**Background**

We sell magnetic building sets for children from five years. A child builds with steel balls of 12.7 mm, set 70.7 mm apart, centre to centre, by magnetic rods. Buyers ask for a themed set with a space story. We want a magnetic construction rover kit: a planetary rover that the child builds, pushes along the floor and plays with by hand. It has four wheels, a deck, an arm with a drill, and a radar dish.

**Goals**

- A child builds it without tools or glue and can take it apart again.
- It rolls freely on a smooth floor.
- The arm stays in any pose the child sets, including stretched out level. It carries only its drill.
- The drill can stand on the floor within 20 degrees of upright, at least 30 mm ahead of the front wheels, and be turned by hand.
- The deck bears a child's hand, 10 N, sinks no more than 2 mm and springs back.

**Constraints**

- 30,000 kits a year.
- Built and posed for display, it fits a shelf space of 220 mm long, 160 mm wide and 130 mm high.
- The rods and balls fit our other sets, and must close both squares and triangles.
- No battery or motor.
- Loose magnets are the main hazard. None may come free at a pull of 70 N, and the toy standards' drop and impact tests apply.
- Middle price: cost matters, but the kit must feel solid.
- We are a toy maker with moulding, pressing, cutting, printing, machining and packing, and the usual suppliers of metal parts, rubber, magnets, sheet and standard hardware.

**Design reasoning**

**What the brief asks in numbers**

Three loads matter: a 10 N hand on the deck, the arm's own weight at full stretch, and a 70 N pull on a magnet. The ball pitch of 70.7 mm fixes the grid, so the shelf space decides how many bays the rover can have.

**1. One square bay, not two**

Four rods and four balls make the deck. With its arm and dish the rover measures about 190 x 142 x 114 mm. A second bay lengthwise would make it 261 mm long, and one sideways 212 mm wide. Both break the limits.

**2. A rod that grips a ball without losing its magnets**

- Each rod has a 5 x 5 mm neodymium disc at each end of a soft steel core, 3 x 47.9 mm. A magnet of full length would need far more neodymium.
- An ABS cover is moulded round all three. Its shank is a hexagon of 6.1 mm across flats, which leaves 1.55 mm of plastic over the core, except at small holes left by the pins that centre it in the mould.
- The cover's lip leaves 3.8 mm of the disc bare and is hollowed to the ball's shape. The ball rests on plastic, 0.05 mm off the disc, so the seat takes the pull and gives friction.
- The lip shears round the disc's rim: π x 5 mm x 0.56 mm x 25 MPa ≈ 220 N, against 70 N.
- The head's flank lies 29 degrees from the rod's axis, seen from the ball's centre. Two rods can therefore meet at 58 degrees, and a triangle needs 60.

I estimate the pull on a ball at 8.5 N. It is still to be measured.

**3. An arm held by friction alone**

The arm is one rod from a deck ball to an elbow ball, and a second rod that hangs there with the drill. Pinned hinges would need extra pieces for every direction of movement; a ball seat gives them all.

- Level and straight, the shoulder carries two rods of 5.6 g at 35 and 106 mm, a ball of 8.4 g at 71 mm, and the drill, 0.6 g at about 117 mm. That makes about 14 N mm.
- A seat holds 8.5 N x 0.3 x 6.35 mm ≈ 16 N mm, or about 17 with the wedging of its slope.
- A boom of two rods would ask about 36 N mm, and would sink.
- A drill rod straight on the deck ball would meet the floor some 50 to 60 degrees off upright. The elbow is needed.

With the boom about 30 degrees up and the drill 11 degrees off plumb, the tip stands on the floor about 50 mm ahead of the front tyres.

**4. Two triangles that carry the dish**

A single mast would stand on one ball seat, and a knock could tip it in any direction. A triangle on a deck rod can only hinge, and has two seats to hold it. Laid level it asks about 9 N mm. The seats lie 5.5 mm from the hinge line and hold 2 x 8.5 N x 0.3 x 5.5 mm ≈ 28 N mm.

The rear triangle leans out 26 degrees and the side one 37. Their top balls are then 95.5 mm apart. Upright, they would be 50 mm apart, with no room between them for a 49 mm dish and its arms.

The dish is a creased card with a ring at each end that drops over a top ball. It ties the triangles together, so it must come off before they fold.

**5. Legs that keep the deck low**

Four upright rods could join the deck to the wheels, but the rover would then be 152 mm high. Ball seats would also let it sway.

Instead, one sheet of 1 mm PP lies under the deck, with four legs folded down 83 degrees. They put the axles 33 mm below the deck rods and 86 mm apart. The deck balls clear the tyres by 8 mm.

Each leg has a flange along its edge, which runs on as a strut and butts under the sheet's middle. I estimate that 10 N sinks the deck 1 mm and stresses the roots to 16 MPa, and that the legs would sway over at 20 N. A moulded leg frame would be stiffer, but needs side actions for four slanting feet.

**6. A panel that carries the frame**

The square PP panel has hollow edges for the four rods. Its back lip reaches under their heads on a 25-degree slope. A 10 N push then drives them outward with 10 x (tan 25° − 0.3) / (1 + 0.3 x tan 25°) ≈ 1.5 N, which the 8.5 N magnets resist. Hooks on two sides hold the leg sheet. The triangle panels have hollow edges too, but carry none of the deck's load.

**7. Wheels that come off before they break**

- A slotted acetal hub holds a 12.7 mm ball, which clings to the end of the axle rod. The hub turns on that ball, and its 7.5 mm sleeve runs on the rod's 7.2 mm head to limit tilt.
- A white PP drum snaps over the hub. The snap lets go at an estimated 35 N and the magnet at 8.5 N, so a tugged wheel leaves its axle whole.
- Two 32 x 3 mm O-rings make a wheel of 39 mm. Their grooves stretch them 3%.

**8. A drill that turns on its rod**

The drill is a 0.5 mm PP card with two folded tabs. Their six-sided holes, 6.7 mm across flats, grip the rod's corners, which measure 6.8 mm across, in six positions a turn. Between these the card has play, and friction on the lower head's cone must hold it. The rod's heads keep the card on.

**How each piece is made**

- Rod covers, 360,000 a year: injection moulded in ABS round the core and unmagnetised discs. The cooled rod is magnetised lengthwise.
- Cores: sheared from wire, squared in one blow and zinc plated.
- Panels, drums and hubs: injection moulded, with drafted walls and slides for the outsides.
- Leg sheet, radar and drill: cut and creased on steel-rule dies, which cost far less than moulds. The four legs are folded warm at the works.
- Bought: 11 nickel-plated balls, 24 discs and 8 O-rings per kit.
- There are no cables, hoses or boards.

**How the child builds it**

1. Fold the leg sheet's flanges in, tuck the struts under its middle, and snap it under the square panel.
2. Lay four rods in the panel's edges and close the corners with balls, unlike poles meeting.
3. Twist the feet square and pass the two axle rods through.
4. Snap a ball into each hub, then the drum over it. Roll on the tyres and set the wheels on the axles.
5. Build the two triangles and set them on the deck.
6. Hang the radar on one top ball, and bow it until the other ring drops over.
7. Add the boom and the elbow ball. Push the last rod through the drill's tabs and hang it up.

For service the pieces that the child joins pull apart by hand, the wheel drum being the stiffest at an estimated 35 N, and an overloaded magnetic joint parts without harm.

**Verdicts on the brief**

- Shelf space: met, about 190 x 142 x 114 mm in a space of 220 x 160 x 130 mm.
- Fit with other sets, squares and triangles: met, 12.7 mm balls at 70.7 mm, and rods that can meet at 58 degrees where a triangle needs 60.
- No battery or motor: met.
- Drill on the floor: met, 11 degrees off upright (20 allowed) and 38 to 55 mm ahead (at least 30 asked), as the tip circles the rod. How easily it turns is to be tested.
- Free rolling: to be tested.
- Arm holds any pose: to be tested. The margin is about 1.2 when level, and below a friction of about 0.25, or a pull of about 7 N, the arm sinks. The rods would then need larger discs or rougher seats.
- Hand on the deck: to be tested, with an estimated 1 mm of sink against the 2 mm allowed. That it springs back isn't shown: the set left in the folded roots by long and repeated pushes has to be measured, and if they stay bent, the leg sheet must be thicker.
- Magnets: the lip meets 70 N by calculation. Pull, drop and impact tests are to be made on moulded rods.
- Building and taking apart by a five-year-old: to be tested. The struts are the fiddliest step.
- 30,000 a year: the processes suit it; capacity is to be confirmed.
- Price: not costed. Whether the kit feels solid is to be tested.

**What I accept**

The arm's one-sided weight makes the deck list about 1 degree, by estimate. The folded legs take more room in the box than a flat card. A drill that is turned between its grips, or whose holes come out wide, can sink about 1 mm, onto the rod's lower head.

design.py (build123d, millimetres) builds the pieces and their assembly, and ends with product, the parts list, where each made piece names the folder of its shop programs. Its other words: bodies: what moves as one, the first standing still; joins: how the copies of a body hold; joints: a tree, each at 0 in the pose drawn; after: joints that move first; holds_by: the pair that keeps a setting, or hand, or load; loose: taken away before the rest moves; flexible: thin and springy; rolls: how it runs on the floor; order: each copy with the way it comes from, and how far; show: about six seconds of the product at work; set: formed after fitting; along: threaded on before the wire is fixed; carries: the load of its use; yearly: how many are made in a year; spec: the ratings, loads, sizes and flows of such a product; turn: leaves its place by turning; drives: what moves each axis; tools: tool points with their payload.

FILE: design.py
"""Magnetic rod-and-ball rover: twelve rods, eleven balls, three panels, three folded cards and four wheels."""
from math import cos, hypot, radians, sin, sqrt, tan

from build123d import *


# The system
BALL_D = 12.7
ROD_L = 58  # from ball to ball
PITCH = ROD_L + BALL_D
HALF = PITCH / 2
DRAFT, FINE_DRAFT, SHUT_OFF = 1, 0.6, 3.5  # on moulded walls, on ribs and slots, and where steel shuts on steel

# Rod: a disc magnet, a core and a disc magnet in a moulded cover. It pulls a ball with 8.5 N.
MAGNET_D, MAGNET_L, MAGNET_EDGE = 5, 5, 0.15
POLE_D = 3.8  # the cover's lip leaves so much of the disc bare
POLE_GAP = 0.05  # the ball lies in the lip and just clears the disc, so that the seat bears the pull
POLE_AT = ROD_L / 2 - POLE_GAP
CORE_D, CORE_L, CORE_EDGE = 3, 2 * (POLE_AT - MAGNET_L), 0.2
SEAT_ANGLE = 29  # the seat's rim and the head's flank, from the ball's centre: rods at 60 degrees clear each other
HEAD_D, HEAD_L, HEAD_ROUND = 7.2, 6.5, 1.5
NECK_D, NECK_L = 6, 2  # the cone in which a head runs out
SHANK_AF, SHANK_ROUND = 6.1, 0.8
HEAD_END = HALF - BALL_D / 2 * cos(radians(SEAT_ANGLE))
NECK_END = HEAD_END - HEAD_L - NECK_L
DIMPLE_D, DIMPLE_GAUGE, DIMPLE_AT = 1, 3.2, (7, 20.3, 27.5)  # left by the pins that cradle core and magnets
DIMPLE_FLOOR = (0.9, 0.9, 1.8)  # from the axis, where each pin ends

# Panels; a size in braces goes by the number of sides
PANEL_TOP, PANEL_WALL = {3: 2.4, 4: 2.7}, 1.2  # the face, above the rods' axes
PANEL_EDGE, PANEL_BEVEL = {3: 3.15, 4: 3.1}, (1.2, 0.2)  # the face's edge stands so far from the rod's axis
PANEL_PLAY = {3: 0.15, 4: 0.3}  # round a rod's heads in the hollow edge: enough for rods of 58 +-0.2 and panels of +-0.2
PANEL_BACK, PANEL_LIP = {3: 2.4, 4: 4.1}, {3: 3.15, 4: 1.2}  # the back lip, below and beside the rod's axis
CRADLE_SLOPE = 25  # the square's back lip reaches under the heads, and the deck's frame lies on it
MOUTH_L, MOUTH_AT = 46, -2.4  # the square's rim is bevelled inside, where the legs come out
PANEL_RIM = 5  # from the rod's axis to the inside of the rim
TRIANGLE_WINDOW, SQUARE_WINDOW, WINDOW_ROUND = 8.4, 15, 2.5  # from the middle to a window's side
TRIANGLE_CORNER, SQUARE_CORNER = 9.2, 7.5  # from a ball's centre to the panel's blunt corner
ROOM_ROUND, ROOT_ROUND = {3: 0.8, 4: 4}, 0.4  # inside the rim's corners, by the number of sides, and at the roots of walls
SLOT_L, SLOT_W = 6, 1.5
HOOK_L, HOOK_REACH, HOOK_LAND, HOOK_PLAY = 5, 1.05, 0.5, 0.1  # holds a sheet under the window's collar
PROP_L, PROP_W, PROP_GAUGE = 4.5, 0.7, 36  # the square panel's ribs that bear on the legs' roots

# Cards of PP sheet, die-cut and creased; the child folds each one into its place
SHEET = 0.5  # a crease is drawn as a bend of one thickness's radius
# A hand's 10 N on the deck sinks it 1 and stresses the legs' roots to 16 MPa; they would sway over at 20 N.
LEG_SHEET = 1
ROD_HOLE_D = HEAD_D + 0.3  # a rod's head passes freely when the sheet is held square to it
PLATE_HALF, PLATE_SIDE, PLATE_END = 30.1, 7, 9.5  # the leg sheet's middle, and half its straight edges
PLATE_NOTCH = (8, 1.2)  # clears the front and rear hooks
LEG_AT, LEG_SKEW, LEG_FOLD = (10, 27.5), 26, 83  # the legs come folded and only their flanges flat
LEG_RELIEF = 1.5  # at both ends of the fold
LEG_W, LEG_RAKE, FOOT_D, FOOT_BLEND = 19, 51, 18.5, 8
FLANGE_FROM, FLANGE_L, FLANGE_W, FLANGE_ROUND = 3, 30, (2.2, 8.2), 1.5
STRUT_W, STRUT_PLAY = 4, 0.05  # the flange's top butts under the middle and braces the fold
STRUT_NOTCH, STRUT_NOTCH_ROUND = 5, 1  # the strut swings in through this notch in the middle, and is tucked under its edge
DISH_AF, DISH_L, DISH_ROUND = 49, 49, 2
STRIP_W, RAMP_L, RAMP_ANGLE = 13.5, 10, 42
TAB_R, TAB_ANGLE, TAB_SKEW = 14.5, 43.5, 23  # each arm leaves its crease on a slant, and bows over to its ball
RADAR_EYE_D, RADAR_HOLE_D = 25.5, BALL_D + 0.2  # a closed ring that drops over a top ball
RADAR_SEAT, RADAR_ROLL = 1.9, 6.5  # its underside lies on the rod heads, so far below a ball's centre
# Drill: half widths, and heights from the elbow ball's centre
DRILL_TOP, DRILL_SILL, DRILL_OFFSET = -19.9, -57.4, 8.7
DRILL_SIDE = [(7, DRILL_TOP), (7.1, -24.5), (8, -28.5), (12.3, -38), (14.7, -47), (13.6, -54), (9.3, -63.7)]
DRILL_NECK = [(5.2, -63.7), (4.6, -73.7)]
BIT_W, BIT_TIP_W, BIT_END, BIT_TURNS, BIT_NICK = 14.8, 7.2, -90.3, 4, 0.3
DRILL_WINDOW = [(7.3, DRILL_SILL), (8.3, -47), (6, -41.2), (0, -38.8)]
DRILL_EYE_D, DRILL_TAB_W, DRILL_ROUND, DRILL_RELIEF = 18.4, 13.6, 1.5, 0.4
DRILL_GRIP_AF = 6.7  # both tabs have a six-sided hole: its sides bow to pass a head, and rub on the shank's corners

# Wheel and hub: radii, and heights outward from the centre of the hub's ball
TYRE_BORE, TYRE_CORD, TYRE_AT = 33, 3, (-0.5, 18.5)  # O-ring 32 x 3, drawn as stretched 3% into its groove
TYRE_R = (TYRE_BORE + TYRE_CORD) / 2
DRUM_R, LIP_R, DRUM_IN, DRUM_OUT, DRUM_ROUND = 17.2, 17.7, -3, 21.3, 0.7
RIM_R, WEB_AT, BOSS_R, BOSS_ROUND = 15, -1.5, (8.9, 9.3), 0.8
THROAT_AT = 5.7
LEDGE_AT = 4.1  # where the hub's barb catches
TRUMPET = [(16.5, DRUM_OUT), (13.8, 18.5), (11.8, 15), (10.3, 11.3), (9.3, 8), (8.8, THROAT_AT)]
RIB_CREST = [(16.3, 21), (13, 18.6), (11, 15), (9.7, 11.3), (8.9, 8), (8.5, THROAT_AT)]
POCKET_R = (10.6, 14.7)
POCKET_FLOOR = [(10.9, 7.5), (11.9, 11.5), (13.5, 15.5), (14.5, 15.5)]  # follows the trumpet
RIB_PAIRS, RIB_SPREAD, RIB_W, RIB_ROOT, SPOKE_W = 5, 26, 0.9, 0.4, 2.4
HUB_IN, HUB_SHOULDER, HUB_FLANGE_R, HUB_ROUND = -12.4, -10.7, 9.4, 1.1
HUB_R, HUB_PLAY = (7.65, 7.5), 0.1  # the cup's taper
BARB, BARB_RAMP, BARB_PLAY = 0.45, 0.25, 0.2  # holds the drum, and lets go at a pull of about 35 N
SLEEVE_D, SLEEVE_R, LEAD_IN = HEAD_D + 0.3, (4.7, 4.8), 0.3
RECESS_R, RECESS_END = (7.5, 6.4, 6.3), -6.7  # round the sleeve: at the mouth, behind it and at the end
CUP_R, CUP_FLOOR = (6.6, 6.7), -5.4  # at the floor and at the tips
LUGS, LUG_W, LUG_R, LUG_AT = 3, 3, 5.9, (1.3, 2.8, 5)  # they hold the ball: foot, crest and lead-in
LUG_WINDOW_R = 6.85  # the window in the floor through which the mould forms a lug's underside
FINGERS, FINGER_GAP, FINGER_ROOT = 6, 1.3, -4.8  # their number and length

# The rover as built
WHEELBASE, DECK_RISE = 86, 33
AXLE_Z = TYRE_R + TYRE_CORD / 2
DECK_Z = AXLE_Z + DECK_RISE
REAR_LEAN, SIDE_LEAN = 26, 37  # the triangles, outward from upright
BOOM_RISE, BOOM_HEADING = 35, 23
TOOL_SWING, TOOL_SPIN = 11, 52
WHEEL_TURN = (62, 15, 99, 24)
HUB_TURN = 26  # of a hub in its drum

TRIANGLE_H = PITCH * sqrt(3) / 2
CORNERS = [Vector(x * HALF, y * HALF, DECK_Z) for x, y in ((-1, -1), (1, -1), (1, 1), (-1, 1))]
SHOULDER = CORNERS[2]
# A triangle's frame: x along its base rod, y toward its top ball, z toward the deck
REAR = Plane((-HALF, 0, DECK_Z), (0, 1, 0), (cos(radians(REAR_LEAN)), 0, sin(radians(REAR_LEAN))))
SIDE = Plane((0, HALF, DECK_Z), (1, 0, 0), (0, -cos(radians(SIDE_LEAN)), sin(radians(SIDE_LEAN))))
TOPS = [triangle.from_local_coords((0, TRIANGLE_H, 0)) for triangle in (REAR, SIDE)]
BOOM_WAY = Vector(cos(radians(BOOM_RISE)), 0, sin(radians(BOOM_RISE))).rotate(Axis.Z, BOOM_HEADING)
ELBOW = SHOULDER + BOOM_WAY * PITCH
TOOL = Plane(Pos(ELBOW) * Rot(0, -TOOL_SWING, 0) * Rot(0, 0, TOOL_SPIN))
HUBS = [Vector(x * WHEELBASE / 2, y * HALF, AXLE_Z) for x, y in ((1, -1), (1, 1), (-1, -1), (-1, 1))]


# ---------------------------------------------------------------- bought pieces
def make_ball():
    with BuildPart() as ball:
        Sphere(BALL_D / 2)
    return ball.part


def make_magnet():
    with BuildPart() as magnet:
        Cylinder(MAGNET_D / 2, MAGNET_L, align=(Align.CENTER, Align.CENTER, Align.MIN))
        chamfer(magnet.edges().filter_by(GeomType.CIRCLE), MAGNET_EDGE)
    return magnet.part


def make_tyre():
    with BuildPart() as tyre:
        Torus(TYRE_R, TYRE_CORD / 2)
    return tyre.part


# ---------------------------------------------------------------- rod
MAGNET_PLACES = [Rot(turn, 0, 0) * Pos(0, 0, CORE_L / 2) for turn in (0, 180)]  # the finished rod is magnetised along: north at +z, south at -z


def make_core():
    with BuildPart() as core:
        Cylinder(CORE_D / 2, CORE_L)
        chamfer(core.edges().filter_by(GeomType.CIRCLE), CORE_EDGE)
    return core.part


def rod_stack():
    return [make_core(), *(place * make_magnet() for place in MAGNET_PLACES)]


def make_rod_cover():
    """Along z, with the dimpled flats toward y. Each end is a lip 0.6 wide and 0.35 to 0.7 thick on the disc's face, hollowed to a seat for the ball.
    A lip shears at about 220 N; the toy standard pulls with 70."""
    stack = rod_stack()
    flank_end = HALF - HEAD_D / 2 / tan(radians(SEAT_ANGLE))
    with BuildPart() as cover:
        with BuildSketch() as shank:
            RegularPolygon(SHANK_AF / 2, 6, major_radius=False)
            fillet(shank.vertices(), SHANK_ROUND)
        extrude(amount=HEAD_END - HEAD_L, both=True)
        with BuildSketch(Plane.XZ) as heads:
            Polygon((0, NECK_END), (NECK_D / 2, NECK_END), (HEAD_D / 2, NECK_END + NECK_L), (HEAD_D / 2, flank_end), (0, HALF), align=None)
            fillet(heads.vertices().group_by(Axis.Y)[-2], HEAD_ROUND)
            with Locations((0, HALF)):
                Circle(BALL_D / 2, mode=Mode.SUBTRACT)
            with Locations((0, POLE_AT)):
                Rectangle(POLE_D, HEAD_L, align=(Align.CENTER, Align.MIN), mode=Mode.SUBTRACT)
            mirror(about=Plane.XZ)
        revolve(axis=Axis.Z)
        add(stack, mode=Mode.SUBTRACT)
        for side in (Plane.XZ, Plane.XZ.reverse()):
            for at, floor in zip(DIMPLE_AT, DIMPLE_FLOOR):
                with BuildSketch(side.offset(floor)):
                    with GridLocations(DIMPLE_GAUGE, 2 * at, 2, 2):
                        Circle(DIMPLE_D / 2)
                extrude(amount=HEAD_D / 2, mode=Mode.SUBTRACT)
    return cover.part


# ---------------------------------------------------------------- panels
def panel_reach(sides):
    """From a panel's middle to the axis of each rod round it."""
    return HALF / tan(radians(180 / sides))


def panel_edges(sides):
    """A frame for each side, with that side toward its -y."""
    return [Plane.XY.rotated((0, 0, 360 * k / sides + 180 / sides - 180)) for k in range(sides)]


def panel_shape(sides, reach, corner=None, radius=0):
    """A regular shape with one corner toward +y; its corners are cut off at `corner` from the middle, or rounded."""
    with BuildSketch() as shape:
        RegularPolygon(reach, sides, major_radius=False, rotation=90)
        if corner:
            RegularPolygon(corner, sides, major_radius=False, rotation=90 - 180 / sides, mode=Mode.INTERSECT)
        if radius:
            fillet(shape.vertices(), radius)
    return shape.sketch


def panel(sides, window, corner, deck=False):
    """A tray, face toward +z, with hollow edges for the rods, a collared window, and a hook under a slot in each side. The deck also carries its rods, and has props for the legs."""
    reach, top, back = panel_reach(sides), PANEL_TOP[sides], PANEL_BACK[sides]
    blunt, rim, brow = hypot(reach, HALF) - corner, reach - PANEL_RIM, top - PANEL_BEVEL[1]
    outline = panel_shape(sides, reach - PANEL_LIP[sides], blunt)
    border = panel_shape(sides, reach - PANEL_EDGE[sides], blunt)
    face = panel_shape(sides, reach - PANEL_EDGE[sides] - PANEL_BEVEL[0], blunt - PANEL_BEVEL[0])
    room = panel_shape(sides, rim, radius=ROOM_ROUND[sides])
    collar = panel_shape(sides, window + PANEL_WALL, radius=WINDOW_ROUND + PANEL_WALL)
    opening = panel_shape(sides, window, radius=WINDOW_ROUND)
    shelf = -LEG_SHEET - HOOK_PLAY
    with BuildPart() as tray:
        extrude(Pos(0, 0, brow) * outline, brow + back, (0, 0, -1), taper=FINE_DRAFT)
        loft([Pos(0, 0, brow) * border, Pos(0, 0, top) * face], ruled=True)
        extrude(Pos(0, 0, -back) * room, back + top - PANEL_WALL, taper=DRAFT, mode=Mode.SUBTRACT)
        extrude(collar, top - PANEL_WALL, taper=-DRAFT)
        fillet(tray.edges().filter_by_position(Axis.Z, top - PANEL_WALL - 0.01, top - PANEL_WALL + 0.01), ROOT_ROUND)
        extrude(opening, top, taper=-DRAFT, mode=Mode.SUBTRACT)
        for edge in panel_edges(sides):
            across = Plane(edge.from_local_coords((0, 0, 0)), edge.y_dir, edge.x_dir)
            with BuildSketch(across):
                with Locations((-reach, 0)):
                    Circle(HEAD_D / 2 + PANEL_PLAY[sides])
                    if deck:
                        Rectangle(PANEL_EDGE[sides], top, align=Align.MIN)
                        with Locations(Rot(0, 0, CRADLE_SLOPE) * Pos(0, -HEAD_D / 2)):
                            Rectangle(HEAD_D, HEAD_D, align=(Align.CENTER, Align.MAX), mode=Mode.SUBTRACT)
            extrude(amount=HALF, both=True, mode=Mode.SUBTRACT)
            if deck:
                with BuildSketch(across):
                    Polygon((-rim - back - MOUTH_AT, -back), (HOOK_REACH - rim, -back), (HOOK_REACH - rim, MOUTH_AT + HOOK_REACH), align=None)
                extrude(amount=MOUTH_L / 2, both=True, mode=Mode.SUBTRACT)
                with BuildSketch(edge):
                    with Locations((PROP_GAUGE / 2, -rim - ROOT_ROUND), (-PROP_GAUGE / 2, -rim - ROOT_ROUND)):
                        Rectangle(PROP_W, PROP_L + ROOT_ROUND, align=(Align.CENTER, Align.MIN))
                extrude(amount=top - PANEL_WALL / 2, taper=-DRAFT)
            with BuildSketch(across):
                Polygon((-rim, MOUTH_AT), (HOOK_REACH - rim, shelf - HOOK_LAND), (HOOK_REACH - rim, shelf), (-rim, shelf), align=None)
            extrude(amount=HOOK_L / 2, both=True)
            with BuildSketch(edge.offset(shelf)):
                with Locations((0, SLOT_W / 2 - rim)):
                    Rectangle(SLOT_L, SLOT_W)
            extrude(amount=top + back, taper=-DRAFT, mode=Mode.SUBTRACT)
    return tray.part


def make_triangle_panel():
    return panel(3, TRIANGLE_WINDOW, TRIANGLE_CORNER)


def make_square_panel():
    return panel(4, SQUARE_WINDOW, SQUARE_CORNER, deck=True)


# ---------------------------------------------------------------- folded sheets
class Fold:
    """A fold that starts at a point of its parent's underside and runs along a heading. The flap lies to its left; + folds up."""

    def __init__(self, parent, start, heading, length, angle, radius=SHEET, thickness=SHEET):
        self.parent, self.length, self.angle, self.radius, self.thickness = parent, length, angle, radius, thickness
        self.place = Pos(*start) * Rot(0, 0, heading)
        line = (parent.flap.location if parent else Location()) * self.place
        centre = line * Pos(0, 0, thickness + radius if angle > 0 else -radius)
        self.axis = Axis(centre.position, Plane(line).x_dir * (1 if angle > 0 else -1))
        self.section = line * Plane.XZ.location * Face(Wire.make_polygon([(0, 0), (length, 0), (length, thickness), (0, thickness)]))
        self.flap = Plane(centre * Rot(angle, 0, 0) * centre.inverse() * line)


LEG = Fold(None, LEG_AT, -LEG_SKEW, LEG_W, -LEG_FOLD, LEG_SHEET, LEG_SHEET)
LEG_WAY = Vector(1, 0).rotate(Axis.Z, LEG_RAKE)
FLANGE = Fold(LEG, Vector(LEG_W, 0) + LEG_WAY * (FLANGE_FROM + FLANGE_L), LEG_RAKE + 180, FLANGE_L, -90, LEG_SHEET, LEG_SHEET)


def foot_centre():
    """Where the axle passes the middle of the leg's thickness."""
    line = Axis((WHEELBASE / 2, 0, LEG_SHEET - DECK_RISE), (0, 1, 0))
    point = LEG.flap.to_local_coords(LEG.flap.offset(LEG_SHEET / 2).intersect(line))
    return Vector(point.X, point.Y)


def plate_sketch():
    """A quarter of the leg sheet's middle. Bowed 4 across, with one side tucked under its hook, it springs 0.8 under the other."""
    way = Vector(1, 0).rotate(Axis.Z, -LEG_SKEW)
    rear, front = Vector(LEG_AT), Vector(LEG_AT) + way * LEG_W
    notch, relief = (PLATE_HALF - STRUT_NOTCH, PLATE_END), front + way * LEG_RELIEF
    with BuildSketch() as plate:
        Polygon((0, 0), (PLATE_HALF, 0), (PLATE_HALF, PLATE_END), notch, relief, rear, (PLATE_SIDE, PLATE_HALF), (0, PLATE_HALF), align=None)
        fillet(plate.vertices().sort_by_distance(notch)[0], STRUT_NOTCH_ROUND)
        with Locations(rear - way * LEG_RELIEF, relief):
            Circle(LEG_RELIEF, mode=Mode.SUBTRACT)
        with Locations((PLATE_HALF, 0)):
            SlotOverall(PLATE_NOTCH[0], 2 * PLATE_NOTCH[1], rotation=90, mode=Mode.SUBTRACT)
    return plate.sketch


def leg_sketch():
    """The foot is twisted square to let the axle's head through. It springs back until its hole cocks on two corners of the shank,
    8 degrees short of its free angle, and grips with 2.5 N; a hand on the deck spreads the feet with 0.5 N."""
    foot, front = foot_centre(), Vector(LEG_W, 0)
    length = foot.dot(LEG_WAY)
    with BuildSketch() as leg:
        with Locations(foot):
            Circle(FOOT_D / 2)
        split(bisect_by=Plane(front, z_dir=LEG_WAY.rotate(Axis.Z, 90)))
        Polygon((0, 0), front, front + LEG_WAY * (length - front.dot(LEG_WAY)), LEG_WAY * length, align=None)
        fillet([v for v in leg.vertices() if v.Y > FOOT_D], FOOT_BLEND)
        with Locations(foot):
            Circle(ROD_HOLE_D / 2, mode=Mode.SUBTRACT)
    return leg.sketch


def under_plate(width):
    """Where the flange's outer face, so far from its fold, comes up to the sheet's middle."""
    line = Axis(FLANGE.flap.from_local_coords((0, width, LEG_SHEET)), FLANGE.flap.x_dir)
    return FLANGE.flap.to_local_coords(Plane.XY.offset(-STRUT_PLAY).intersect(line)).X, width


def flange_sketch():
    """It stiffens the leg, and runs on past its fold as a strut."""
    with BuildSketch() as flange:
        Polygon((0, 0), (FLANGE_L, 0), under_plate(FLANGE_W[1] - STRUT_W), under_plate(FLANGE_W[1]), (0, FLANGE_W[0]), align=None)
        fillet(flange.vertices().group_by(Axis.X)[0].sort_by(Axis.Y)[-1], FLANGE_ROUND)
    return flange.sketch


def make_leg_sheet():
    with BuildPart() as sheet:
        extrude(plate_sketch(), LEG_SHEET)
        for fold, sketch in ((LEG, leg_sketch()), (FLANGE, flange_sketch())):
            revolve(fold.section, fold.axis, abs(fold.angle))
            extrude(fold.flap * sketch, LEG_SHEET, fold.flap.z_dir)
        mirror(about=Plane.XZ)
        mirror(about=Plane.YZ)
    return sheet.part


RAMP = Fold(None, (DISH_L / 2, STRIP_W / 2), -90, STRIP_W, RAMP_ANGLE)
RAMP_WAY, RAMP_STEP = Vector(0, 1).rotate(Axis.Z, TAB_SKEW), STRIP_W / 2 * sin(radians(TAB_SKEW))
RAMP_ENDS = [RAMP_WAY * (RAMP_L - RAMP_STEP), Vector(STRIP_W, 0) + RAMP_WAY * (RAMP_L + RAMP_STEP)]
TAB = Fold(RAMP, RAMP_ENDS[0], TAB_SKEW, STRIP_W * cos(radians(TAB_SKEW)), -TAB_ANGLE, TAB_R)
# The two holes lie as far apart as the top balls.
RADAR_HOLE_AT = ((TOPS[1] - TOPS[0]).length / 2 - TAB.flap.from_local_coords((TAB.length / 2, 0, RADAR_SEAT)).X) / TAB.flap.y_dir.X
RADAR_BALL = TAB.flap.from_local_coords((TAB.length / 2, RADAR_HOLE_AT, RADAR_SEAT))


def dish_sketch():
    """Half of the six-sided dish."""
    side = DISH_AF / sqrt(3) / 2
    with BuildSketch() as dish:
        Polygon((0, -DISH_AF / 2), (side, -DISH_AF / 2), (DISH_L / 2, -STRIP_W / 2), (DISH_L / 2, STRIP_W / 2), (side, DISH_AF / 2), (0, DISH_AF / 2), align=None)
        fillet(dish.vertices().group_by(Axis.X)[1], DISH_ROUND)
    return dish.sketch


def ramp_sketch():
    with BuildSketch() as ramp:
        Polygon((0, 0), (STRIP_W, 0), *RAMP_ENDS[::-1], align=None)
    return ramp.sketch


def tab_sketch():
    with BuildSketch() as tab:
        with Locations((TAB.length / 2, RADAR_HOLE_AT)):
            Circle(RADAR_EYE_D / 2)
            Circle(RADAR_HOLE_D / 2, mode=Mode.SUBTRACT)
    return tab.sketch


def make_radar():
    """A dish, creased at both ends, between two round eyes. The inner part of each eye lies in the strip's bow."""
    centre = TAB.flap.shift_origin(TAB.flap.from_local_coords((TAB.length / 2, RADAR_HOLE_AT, 0)))
    with BuildPart() as eye:
        with BuildSketch(TAB.flap):
            with Locations((TAB.length / 2, 0)):
                Rectangle(2 * RADAR_EYE_D, RADAR_EYE_D, align=(Align.CENTER, Align.MIN))
        extrude(amount=SHEET)
        revolve(eye.faces().sort_by(Axis(TAB.flap.origin, TAB.flap.y_dir))[0], TAB.axis, -TAB_ANGLE)
        with Locations(centre):
            Cylinder(RADAR_EYE_D / 2, RADAR_EYE_D, mode=Mode.INTERSECT)
    with BuildPart() as strip:
        extrude(dish_sketch(), SHEET)
        revolve(RAMP.section, RAMP.axis, RAMP_ANGLE)
        extrude(RAMP.flap * ramp_sketch(), SHEET, RAMP.flap.z_dir)
        revolve(TAB.section, TAB.axis, TAB_ANGLE)
        add(eye.part)
        with Locations(centre):
            Cylinder(RADAR_HOLE_D / 2, BALL_D, mode=Mode.SUBTRACT)
        mirror(about=Plane.YZ)
    return strip.part


EYE = Fold(None, (-DRILL_SIDE[0][0], DRILL_TOP), 0, 2 * DRILL_SIDE[0][0], -90)
SILL = Fold(None, (-DRILL_TAB_W / 2, DRILL_SILL), 0, DRILL_TAB_W, -90)
DRILL_HOLE_AT = DRILL_OFFSET - EYE.radius - SHEET
# The drill slides along the shank until a tab meets the cone of a head.
DRILL_STOP_AT = NECK_END + NECK_L * (DRILL_GRIP_AF - NECK_D) / (HEAD_D - NECK_D)
DRILL_SLIDE = [-HALF - DRILL_STOP_AT - (DRILL_SILL + SILL.radius), -HALF + DRILL_STOP_AT - (DRILL_TOP + EYE.radius + SHEET)]


def drill_sketch():
    top, lead = DRILL_NECK[1][1], (DRILL_NECK[1][1] - BIT_END) / (BIT_TURNS + 1)
    taper = (BIT_W - BIT_TIP_W) / 2 / (top - BIT_END)
    with BuildSketch() as body:
        with BuildLine():
            Spline(DRILL_SIDE)
            Polyline(DRILL_SIDE[-1], *DRILL_NECK, (BIT_W / 2, top), (BIT_TIP_W / 2, BIT_END), (0, BIT_END), (0, DRILL_TOP), DRILL_SIDE[0])
        make_face()
        fillet([v for v in body.vertices() if (round(v.X, 1), round(v.Y, 1)) in (DRILL_SIDE[-1], (BIT_W / 2, top), (BIT_TIP_W / 2, BIT_END))], DRILL_ROUND)
        with BuildLine():
            Spline(DRILL_WINDOW, tangents=((0, 1), (-1, 0)))
            Polyline(DRILL_WINDOW[-1], (0, DRILL_SILL), DRILL_WINDOW[0])
        make_face(mode=Mode.SUBTRACT)
        with Locations((DRILL_TAB_W / 2 + DRILL_RELIEF, DRILL_SILL)):
            Circle(DRILL_RELIEF, mode=Mode.SUBTRACT)
        # The bit's flutes nick its edges.
        with Locations([(BIT_W / 2 - taper * lead * k + DRILL_ROUND - BIT_NICK, top - lead * k - lead / 4) for k in range(1, BIT_TURNS + 1)]):
            Circle(DRILL_ROUND, mode=Mode.SUBTRACT)
        mirror(about=Plane.YZ)
    return body.sketch


def grip_hole():
    with BuildSketch() as hole:
        RegularPolygon(DRILL_GRIP_AF / 2, 6, major_radius=False)
        fillet(hole.vertices(), SHEET)
    return hole.sketch


def eye_sketch():
    with BuildSketch() as eye:
        Rectangle(EYE.length, DRILL_HOLE_AT, align=Align.MIN)
        with Locations((EYE.length / 2, DRILL_HOLE_AT)):
            Circle(DRILL_EYE_D / 2)
            add(grip_hole(), mode=Mode.SUBTRACT)
        split(bisect_by=Plane.ZX)
    return eye.sketch


def sill_sketch():
    with BuildSketch() as sill:
        Rectangle(SILL.length, DRILL_HOLE_AT, align=Align.MIN)
        with Locations((SILL.length / 2, DRILL_HOLE_AT)):
            Circle(SILL.length / 2)
            add(grip_hole(), mode=Mode.SUBTRACT)
    return sill.sketch


def make_drill():
    """Two tabs fold back, the lower one out of the window. The rod is threaded through both; the drill turns on it, and the rod's heads keep it on."""
    with BuildPart() as drill:
        extrude(drill_sketch(), SHEET, (0, 0, 1))
        for fold, sketch in ((EYE, eye_sketch()), (SILL, sill_sketch())):
            revolve(fold.section, fold.axis, abs(fold.angle))
            extrude(fold.flap * sketch, SHEET, fold.flap.z_dir)
    return drill.part


# ---------------------------------------------------------------- wheel
RIB_ANGLES = [360 * k / RIB_PAIRS + side * RIB_SPREAD / 2 for k in range(RIB_PAIRS) for side in (-1, 1)]
BARB_AT, BARB_R = LEDGE_AT + BARB_PLAY, HUB_R[1] + BARB
HUB_OUTSIDE = [(HUB_R[0], HUB_SHOULDER), (HUB_R[1], BARB_AT), (BARB_R, BARB_AT + BARB_RAMP), (BARB_R, BARB_AT + BARB_RAMP + LEAD_IN), (HUB_R[1], THROAT_AT)]


def vanes(level, width, way):
    """Ten drafted blades in pairs round the axis: `width` thick at that level, and thicker as they run that way along z."""
    with BuildPart() as blades:
        for angle in RIB_ANGLES:
            with BuildSketch(Plane.XY.offset(level).rotated((0, 0, angle))):
                with Locations((sum(POCKET_R) / 2, 0)):
                    Rectangle(BOSS_R[1], width)
            extrude(amount=DRUM_OUT - WEB_AT, dir=(0, 0, way), taper=-FINE_DRAFT)
    return blades.part


def make_wheel():
    """A drum and a trumpet that meet at the mouth, with spokes between them and a boss for the hub."""
    bore, socket = [r + HUB_PLAY for r in HUB_R], BARB_R + 2 * HUB_PLAY
    spokes, blades = vanes(WEB_AT, SPOKE_W, 1), vanes(DRUM_OUT, RIB_W, -1)
    with BuildPart() as pockets:
        with BuildSketch(Plane.XZ) as pocket:
            Polygon((POCKET_R[0], WEB_AT), (POCKET_R[1], WEB_AT), *POCKET_FLOOR[::-1], align=None)
            fillet(pocket.vertices().group_by(Axis.Y)[-1], ROOT_ROUND)
        revolve(axis=Axis.Z)
        add(spokes, mode=Mode.SUBTRACT)
    with BuildPart() as ribs:
        with BuildSketch(Plane.XZ):
            with BuildLine():
                Spline(RIB_CREST)
                Polyline(RIB_CREST[-1], *[(r + RIB_ROOT, z - RIB_ROOT) for r, z in TRUMPET[:0:-1]], (RIB_CREST[0][0], RIB_CREST[0][1] - RIB_ROOT), RIB_CREST[0])
            make_face()
        revolve(axis=Axis.Z)
        add(blades, mode=Mode.INTERSECT)
    with BuildPart() as wheel:
        with BuildSketch(Plane.XZ) as section:
            with BuildLine():
                Spline(TRUMPET)
                Polyline(TRUMPET[-1], (socket, THROAT_AT), (socket, LEDGE_AT), (bore[1], LEDGE_AT),
                         (bore[0], HUB_SHOULDER + 2 * LEAD_IN), (bore[0] + LEAD_IN, HUB_SHOULDER), (BOSS_R[0], HUB_SHOULDER), (BOSS_R[1], WEB_AT),
                         (RIM_R, WEB_AT), (RIM_R + (WEB_AT - DRUM_IN) * tan(radians(DRAFT)), DRUM_IN), (LIP_R, DRUM_IN), (LIP_R, TYRE_AT[0]), (DRUM_R, TYRE_AT[0]),
                         (DRUM_R, TYRE_AT[1]), (LIP_R, TYRE_AT[1]), (LIP_R, DRUM_OUT), TRUMPET[0])
            make_face()
            fillet([v for v in section.vertices().group_by(Axis.X)[-1] if round(v.Y, 1) not in TYRE_AT], DRUM_ROUND)
            fillet(section.vertices().sort_by_distance((BOSS_R[1], WEB_AT))[0], BOSS_ROUND)
            with Locations([(TYRE_R, z) for z in TYRE_AT]):
                Circle(TYRE_CORD / 2, mode=Mode.SUBTRACT)
        revolve(axis=Axis.Z)
        add(ribs.part)
        add(pockets.part, mode=Mode.SUBTRACT)
    return wheel.part


def lug_pieces(profile):
    """What lies at the three lugs of a ring with that section. Its sides lean, so that the mould's halves shut on them."""
    foot = LUG_W + 2 * (LUG_AT[1] - HUB_IN) * tan(radians(SHUT_OFF))
    with BuildPart() as bars:
        for place in PolarLocations(LUG_R, LUGS):
            with BuildSketch(Plane(Pos(0, 0, HUB_IN) * place)):
                Rectangle(LUG_R, foot)
            extrude(amount=THROAT_AT - HUB_IN, taper=SHUT_OFF)
        with BuildSketch(Plane.XZ):
            Polygon(profile, align=None)
        revolve(axis=Axis.Z, mode=Mode.INTERSECT)
    return bars.part


def lug_windows():
    tip = LUG_R - LEAD_IN
    root = tip - (LUG_AT[1] - RECESS_END) * tan(radians(SHUT_OFF))
    return lug_pieces([(root - LEAD_IN / 2, HUB_IN), (LUG_WINDOW_R, HUB_IN), (CUP_R[1], LUG_AT[0]), (LUG_R, LUG_AT[1]), (tip, LUG_AT[1]), (root, RECESS_END)])


def make_hub():
    """A cup of six fingers that hook into the drum, on a sleeve that runs on the axle's head. Every other finger has a lug for the ball."""
    bore, in_wall = SLEEVE_D / 2, LUG_WINDOW_R
    windows = lug_windows()
    lugs = lug_pieces([(LUG_R, 0), (in_wall, 0), (in_wall, LUG_AT[2]), (LUG_R, LUG_AT[1] + LEAD_IN)])
    with BuildPart() as hub:
        with BuildSketch(Plane.XZ) as section:
            Polygon((bore + LEAD_IN, HUB_IN), (SLEEVE_R[0], HUB_IN), (SLEEVE_R[1], RECESS_END), (RECESS_R[2], RECESS_END),
                    (RECESS_R[1], HUB_IN + HUB_ROUND), (RECESS_R[0], HUB_IN), (HUB_FLANGE_R, HUB_IN), (HUB_FLANGE_R, HUB_SHOULDER), *HUB_OUTSIDE,
                    (CUP_R[1], THROAT_AT), (CUP_R[0], CUP_FLOOR), (bore, CUP_FLOOR), (bore, HUB_IN + LEAD_IN), align=None)
            fillet(section.vertices().group_by(Axis.X)[-1].sort_by(Axis.Y)[0], HUB_ROUND)
            roots = [(SLEEVE_R[1], RECESS_END), (RECESS_R[2], RECESS_END), (CUP_R[0], CUP_FLOOR), HUB_OUTSIDE[0]]
            fillet([section.vertices().sort_by_distance(root)[0] for root in roots], ROOT_ROUND)
        revolve(axis=Axis.Z)
        add(lugs)
        add(windows, mode=Mode.SUBTRACT)
        with BuildSketch(Plane.XY.offset(FINGER_ROOT)):
            with PolarLocations(CUP_R[1], FINGERS, start_angle=180 / FINGERS):
                Rectangle(3 * FINGER_GAP, FINGER_GAP)
        extrude(amount=THROAT_AT - FINGER_ROOT, taper=-FINE_DRAFT, mode=Mode.SUBTRACT)
    return hub.part


# ---------------------------------------------------------------- assembly
def rod_between(a, b, flat):
    """The place of a rod from ball to ball, its dimpled flat turned toward `flat`."""
    return Plane((a + b) / 2, Vector(flat).cross(b - a), b - a).location


def triangle_rod(triangle, side):
    """One of a triangle's two sloping rods; a flat lies in the panel's edge. One runs up and the other down, so that unlike poles meet."""
    foot, top = triangle.from_local_coords((side * HALF, 0, 0)), triangle.from_local_coords((0, TRIANGLE_H, 0))
    return rod_between(foot, top, triangle.z_dir) * Rot(0, 0, -30 if triangle is REAR else 30) * Rot(180 if side > 0 else 0, 0, 0)


RED_RODS = [
    *(rod_between(a, b, (b - a).cross(Vector(0, 0, 1))) for a, b in zip(CORNERS, CORNERS[1:] + CORNERS[:1])),
    rod_between(SHOULDER, ELBOW, BOOM_WAY.cross(Vector(0, 0, 1))),
    rod_between(ELBOW, ELBOW - TOOL.z_dir * PITCH, TOOL.x_dir),
]
GREY_RODS = [
    *(triangle_rod(triangle, side) for triangle in (REAR, SIDE) for side in (-1, 1)),
    *(rod_between(a, b, (0, 0, 1)) for a, b in (HUBS[:2], HUBS[2:])),
]
WHEELS = [Pos(hub) * Rot(90 if hub.Y < 0 else -90, 0, 0) * Rot(0, 0, turn) for hub, turn in zip(HUBS, WHEEL_TURN)]
RADAR_WAY = TOPS[1] - TOPS[0]
RADAR = Plane((TOPS[0] + TOPS[1]) / 2, RADAR_WAY, RADAR_WAY.cross(Vector(0, 0, 1)).cross(RADAR_WAY)).location * Rot(RADAR_ROLL, 0, 0) * Pos(0, -RADAR_BALL.Y, -RADAR_BALL.Z)
RADAR_UP = Plane(RADAR).y_dir * TAB.flap.z_dir.Y + Plane(RADAR).z_dir * TAB.flap.z_dir.Z  # square to its two tabs

# The copies by name, and the steps that put them together
COVERS = [f"{colour} rod cover-{k}" for colour in ("Red", "Grey") for k in range(1, 7)]
# Each rod's copies: cover, core, the magnet at its north end, the magnet at its south end
RODS = [[cover, f"Core-{k + 1}", f"Magnet-{2 * k + 1}", f"Magnet-{2 * k + 2}"] for k, cover in enumerate(COVERS)]
DECK_RODS, BOOM_ROD, TOOL_ROD, REAR_RODS, SIDE_RODS, AXLES = RODS[:4], RODS[4], RODS[5], RODS[6:8], RODS[8:10], RODS[10:]
WHEEL_NAMES = ["front right wheel", "front left wheel", "rear right wheel", "rear left wheel"]
WHEEL_COPIES = [[f"Hub-{k}", f"Ball-{7 + k}", f"Wheel-{k}", f"Tyre-{2 * k - 1}", f"Tyre-{2 * k}"] for k in range(1, 5)]


def moulded(rod):
    """The steps that make one rod. Its cover is moulded round the stack, not slid on"""
    return {"group": rod[0].replace(" cover", ""), "steps": [
        {"put": [rod[1]]},
        *({"put": [magnet], "from": rod_way(rod) * sign, "travel": 10} for magnet, sign in zip(rod[2:], (1, -1))),
        {"put": [rod[0]], "from": rod_way(rod), "travel": 60}]}


def rod_way(rod):
    return Plane((RED_RODS + GREY_RODS)[RODS.index(rod)]).z_dir


def fitted(rod, way, travel):
    return {"put": ["@" + moulded(rod)["group"]], "from": way, "travel": travel}


def triangle_steps(triangle, rods, number):
    return [
        {"group": f"triangle {number}", "steps": [
            {"put": [f"Triangle panel-{number}"]},
            *(fitted(rod, triangle.z_dir.cross(rod_way(rod)), 15) for rod in rods),
            {"put": [f"Ball-{4 + number}"], "from": triangle.y_dir, "travel": 20}]},
        {"put": [f"@triangle {number}"], "from": triangle.y_dir, "travel": 20}]


def wheel_steps(name, copies, hub):
    out = (0, hub.Y / HALF, 0)
    return [
        {"group": name, "steps": [
            {"put": [copies[0]]},
            {"put": [copies[1]], "from": out, "travel": 20},
            {"put": [copies[2]], "from": out, "travel": 20},
            {"put": copies[3:], "from": out, "travel": 30}]},
        {"put": ["@" + name], "from": out, "travel": 20}]


if __name__ == "__main__":
    ball, magnet, core, cover = make_ball(), make_magnet(), make_core(), make_rod_cover()
    triangle_panel, wheel, hub, tyre = make_triangle_panel(), make_wheel(), make_hub(), make_tyre()
    assembly = Compound(children=[
        Pos(0, 0, DECK_Z) * Rot(0, 0, 45) * make_square_panel(),  # Square panel-1
        Pos(0, 0, DECK_Z - LEG_SHEET) * make_leg_sheet(),  # Leg sheet-1
        *[rod * cover for rod in RED_RODS],  # Red rod cover
        *[rod * cover for rod in GREY_RODS],  # Grey rod cover
        *[rod * core for rod in RED_RODS + GREY_RODS],  # Core
        *[rod * place * magnet for rod in RED_RODS + GREY_RODS for place in MAGNET_PLACES],  # Magnet
        *[Pos(centre) * ball for centre in (*CORNERS, *TOPS, ELBOW, *HUBS)],  # Ball
        *[triangle.location * Pos(0, panel_reach(3)) * triangle_panel for triangle in (REAR, SIDE)],  # Triangle panel
        RADAR * make_radar(),  # Radar-1
        TOOL.location * Rot(90, 0, 0) * Pos(0, 0, DRILL_OFFSET - SHEET) * make_drill(),  # Drill-1
        *[place * wheel for place in WHEELS],  # Wheel
        *[place * Rot(0, 0, HUB_TURN + 180 / FINGERS) * hub for place in WHEELS],  # Hub
        *[place * Pos(0, 0, z) * tyre for place in WHEELS for z in TYRE_AT],  # Tyre
    ])

product = {
    "name": "Magnetic rod-and-ball rover",
    "yearly": 30000,
    "pieces": {
        "Red rod cover": {"folder": "rod_cover", "material": "ABS", "finish": "#b02a1c plastic"},
        "Grey rod cover": {"folder": "rod_cover", "material": "ABS", "finish": "#6c6e72 plastic"},
        "Core": {"folder": "core", "material": "cold-heading steel C10C", "finish": "zinc steel"},
        "Magnet": {"bought": f"MAGNET {MAGNET_D}x{MAGNET_L}", "finish": "chrome"},  # plain nickel-plated neodymium disc, N52, bought unmagnetised
        "Ball": {"bought": "nickel-plated steel ball 12.7", "material": "steel", "finish": "chrome", "grams": 8.4},  # bright nickel
        "Square panel": {"folder": "square_panel", "material": "PP", "finish": "clear"},  # milky
        "Triangle panel": {"folder": "triangle_panel", "material": "PP", "finish": "white plastic"},
        "Leg sheet": {"folder": "leg_sheet", "material": "PP", "finish": "#dcdad3 plastic", "flexible": True, "set": True},  # its flanges are folded by the child who fits it, just before it snaps in
        "Radar": {"folder": "radar", "material": "PP", "finish": "#e9e7e1 plastic", "flexible": True, "set": True},
        "Drill": {"folder": "drill", "material": "PP", "finish": "#d0cec8 plastic", "flexible": True, "set": True},
        "Wheel": {"folder": "wheel", "material": "PP", "finish": "white plastic"},
        "Hub": {"folder": "hub", "material": "acetal (POM)", "finish": "#b02a1c plastic"},
        "Tyre": {"bought": "ORING 32x3", "finish": "black rubber"},
    },
    "bodies": {
        "frame": ["Square panel-1"],
        "rear triangle": [*REAR_RODS[0], *REAR_RODS[1], "Ball-5", "Triangle panel-1"],
        "side triangle": [*SIDE_RODS[0], *SIDE_RODS[1], "Ball-6", "Triangle panel-2"],
        "radar": ["Radar-1"],
        "boom": BOOM_ROD,
        "tool": ["Ball-7", *TOOL_ROD],
        "drill": ["Drill-1"],
        **{name: [copies[0], *copies[2:]] for name, copies in zip(WHEEL_NAMES, WHEEL_COPIES)},
    },
    "joins": [
        *([rod[0], insert, "overmould"] for rod in RODS for insert in rod[1:]),
        *([rod[end], f"Ball-{(k + step) % 4 + 1}", "magnet"] for k, rod in enumerate(DECK_RODS) for end, step in ((3, 0), (2, 1))),
        *([rod[end], ball, "magnet"] for rods, ball in ((REAR_RODS, "Ball-5"), (SIDE_RODS, "Ball-6")) for rod, end in zip(rods, (2, 3))),
        ["Leg sheet-1", "Square panel-1", "snap"],  # under the two side hooks
        *([axle[0], "Leg sheet-1", "clamp"] for axle in AXLES),
        [TOOL_ROD[3], "Ball-7", "magnet"],
        *([copies[2], copies[0], "snap"] for copies in WHEEL_COPIES),
        *([AXLES[k // 2][3 - k % 2], copies[1], "magnet"] for k, copies in enumerate(WHEEL_COPIES)),
        *([copies[1], copies[0], "snap"] for copies in WHEEL_COPIES),  # the ball stays on its axle, and the hub turns round it
    ],
    # A wheel turns on its ball and its axle's head. Neighbouring rods meet at 58 degrees. Unlike poles meet at every ball.
    # With friction of 0.3 for ABS on nickel, a seat keeps 17 N mm: the shoulder asks 10.3 as posed and 14.3 with the arm level and
    # straight, the elbow 2.2, and a triangle 9.5 of its two seats.
    # What keeps a rod on its ball, and presses its seat there, is the rod's magnet, with 8.5 N
    "joints": [
        *({"name": name, "type": "hinge", "on": "frame", "moves": name, "at": hub, "axis": [0, 1, 0]} for name, hub in zip(WHEEL_NAMES, HUBS)),
        {"name": "shoulder", "type": "ball", "on": "frame", "moves": "boom", "at": SHOULDER, "axis": BOOM_WAY,
         "range": {"tilt": [-50, 113], "lean": [-72, 25], "turn": [-180, 180]}, "after": {"elbow.lean": 160}, "holds_by": [BOOM_ROD[0], "Ball-3"]},
        {"name": "elbow", "type": "ball", "on": "boom", "moves": "tool", "at": ELBOW, "axis": BOOM_WAY,
         "range": {"tilt": [-180, 180], "lean": [-7, 237], "turn": [-180, 180]}, "holds_by": [BOOM_ROD[0], "Ball-7"]},
        # The drill turns and slides on its rod's shank, between the two heads; one whose holes come out wide sinks 1 mm and lies on the lower head
        {"name": "drill spin", "type": "turn-slide", "on": "tool", "moves": "drill", "at": ELBOW + TOOL.z_dir * DRILL_SILL, "axis": TOOL.z_dir,
         "range": DRILL_SLIDE, "holds_by": ["Drill-1", TOOL_ROD[0]]},
        # A triangle's hinge is two seats on two deck balls; it folds once the radar is off
        {"name": "rear triangle", "type": "hinge", "on": "frame", "moves": "rear triangle", "at": REAR.origin, "axis": -REAR.x_dir, "range": [-42, 110], "holds_by": [REAR_RODS[0][0], "Ball-1"]},
        {"name": "side triangle", "type": "hinge", "on": "frame", "moves": "side triangle", "at": SIDE.origin, "axis": -SIDE.x_dir, "range": [-45, 98], "holds_by": [SIDE_RODS[1][0], "Ball-3"]},
        # The radar lies on a rod's head in each triangle, rings both top balls and ties them; it is lifted off by hand
        {"name": "radar", "type": "slide", "on": "rear triangle", "moves": "radar", "at": TOPS[0], "axis": RADAR_UP, "range": [0, 60], "loose": True},
    ],
    "drives": [],  # a child pushes it and sets the arm by hand: no motor, supply, board or cable
    "tools": [{"on": "Drill-1", "at": ELBOW + TOOL.z_dir * BIT_END - TOOL.y_dir * DRILL_OFFSET, "payload_kg": 0.001}],  # the arm carries nothing but its drill
    "carries": [{"on": ["Square panel-1"], "newtons": 10}],  # a child's hand on the deck
    "spec": {"grams": 207},
    "rolls": {"along": [1, 0, 0], "wheels": [[name, *copies[3:]] for name, copies in zip(WHEEL_NAMES, WHEEL_COPIES)]},
    "order": [
        *(moulded(rod) for rod in RODS),
        {"put": ["Square panel-1"]},
        {"put": ["Leg sheet-1"], "from": [0, 0, -1], "travel": 10},  # with its flanges folded in first, so that they pass inside the panel's rim
        *(fitted(rod, rod_way(rod).cross(Vector(0, 0, 1)), 15) for rod in DECK_RODS),
        *({"put": [f"Ball-{k + 1}"], "from": (corner.X / HALF, corner.Y / HALF, 0), "travel": 20} for k, corner in enumerate(CORNERS)),
        *(fitted(axle, (0, -1, 0), 60) for axle in AXLES),
        *(step for name, copies, hub in zip(WHEEL_NAMES, WHEEL_COPIES, HUBS) for step in wheel_steps(name, copies, hub)),
        *triangle_steps(REAR, REAR_RODS, 1),
        *triangle_steps(SIDE, SIDE_RODS, 2),
        {"put": ["Radar-1"], "from": RADAR_UP, "travel": 30},
        fitted(BOOM_ROD, BOOM_WAY, 20),
        {"put": ["Ball-7"], "from": BOOM_WAY, "travel": 20},
        {"group": "tool", "steps": [fitted(TOOL_ROD, TOOL.z_dir, 10), {"put": ["Drill-1"], "from": -TOOL.z_dir, "travel": 60}]},
        {"put": ["@tool"], "from": -TOOL.z_dir, "travel": 10},
    ],
    "show": [
        {"move": {"shoulder.lean": 10}, "seconds": 0.5},  # lift the hanging drill clear
        {"move": {"roll": 130}, "seconds": 1.4},  # drive to the site
        {"move": {"shoulder.tilt": -31, "elbow.tilt": 35}, "seconds": 0.9},  # swing the drill ahead
        {"move": {"shoulder.lean": -4, "drill spin.turn": 720}, "seconds": 1.4},  # drill down to the ground
        {"move": {"shoulder.tilt": 20, "shoulder.lean": 14, "elbow.tilt": -18}, "seconds": 1.1},  # lift it out and swing it aside
        {"move": {"shoulder.tilt": 0, "shoulder.lean": 0, "elbow.tilt": 0, "roll": 0}, "seconds": 1.2},
    ],
}
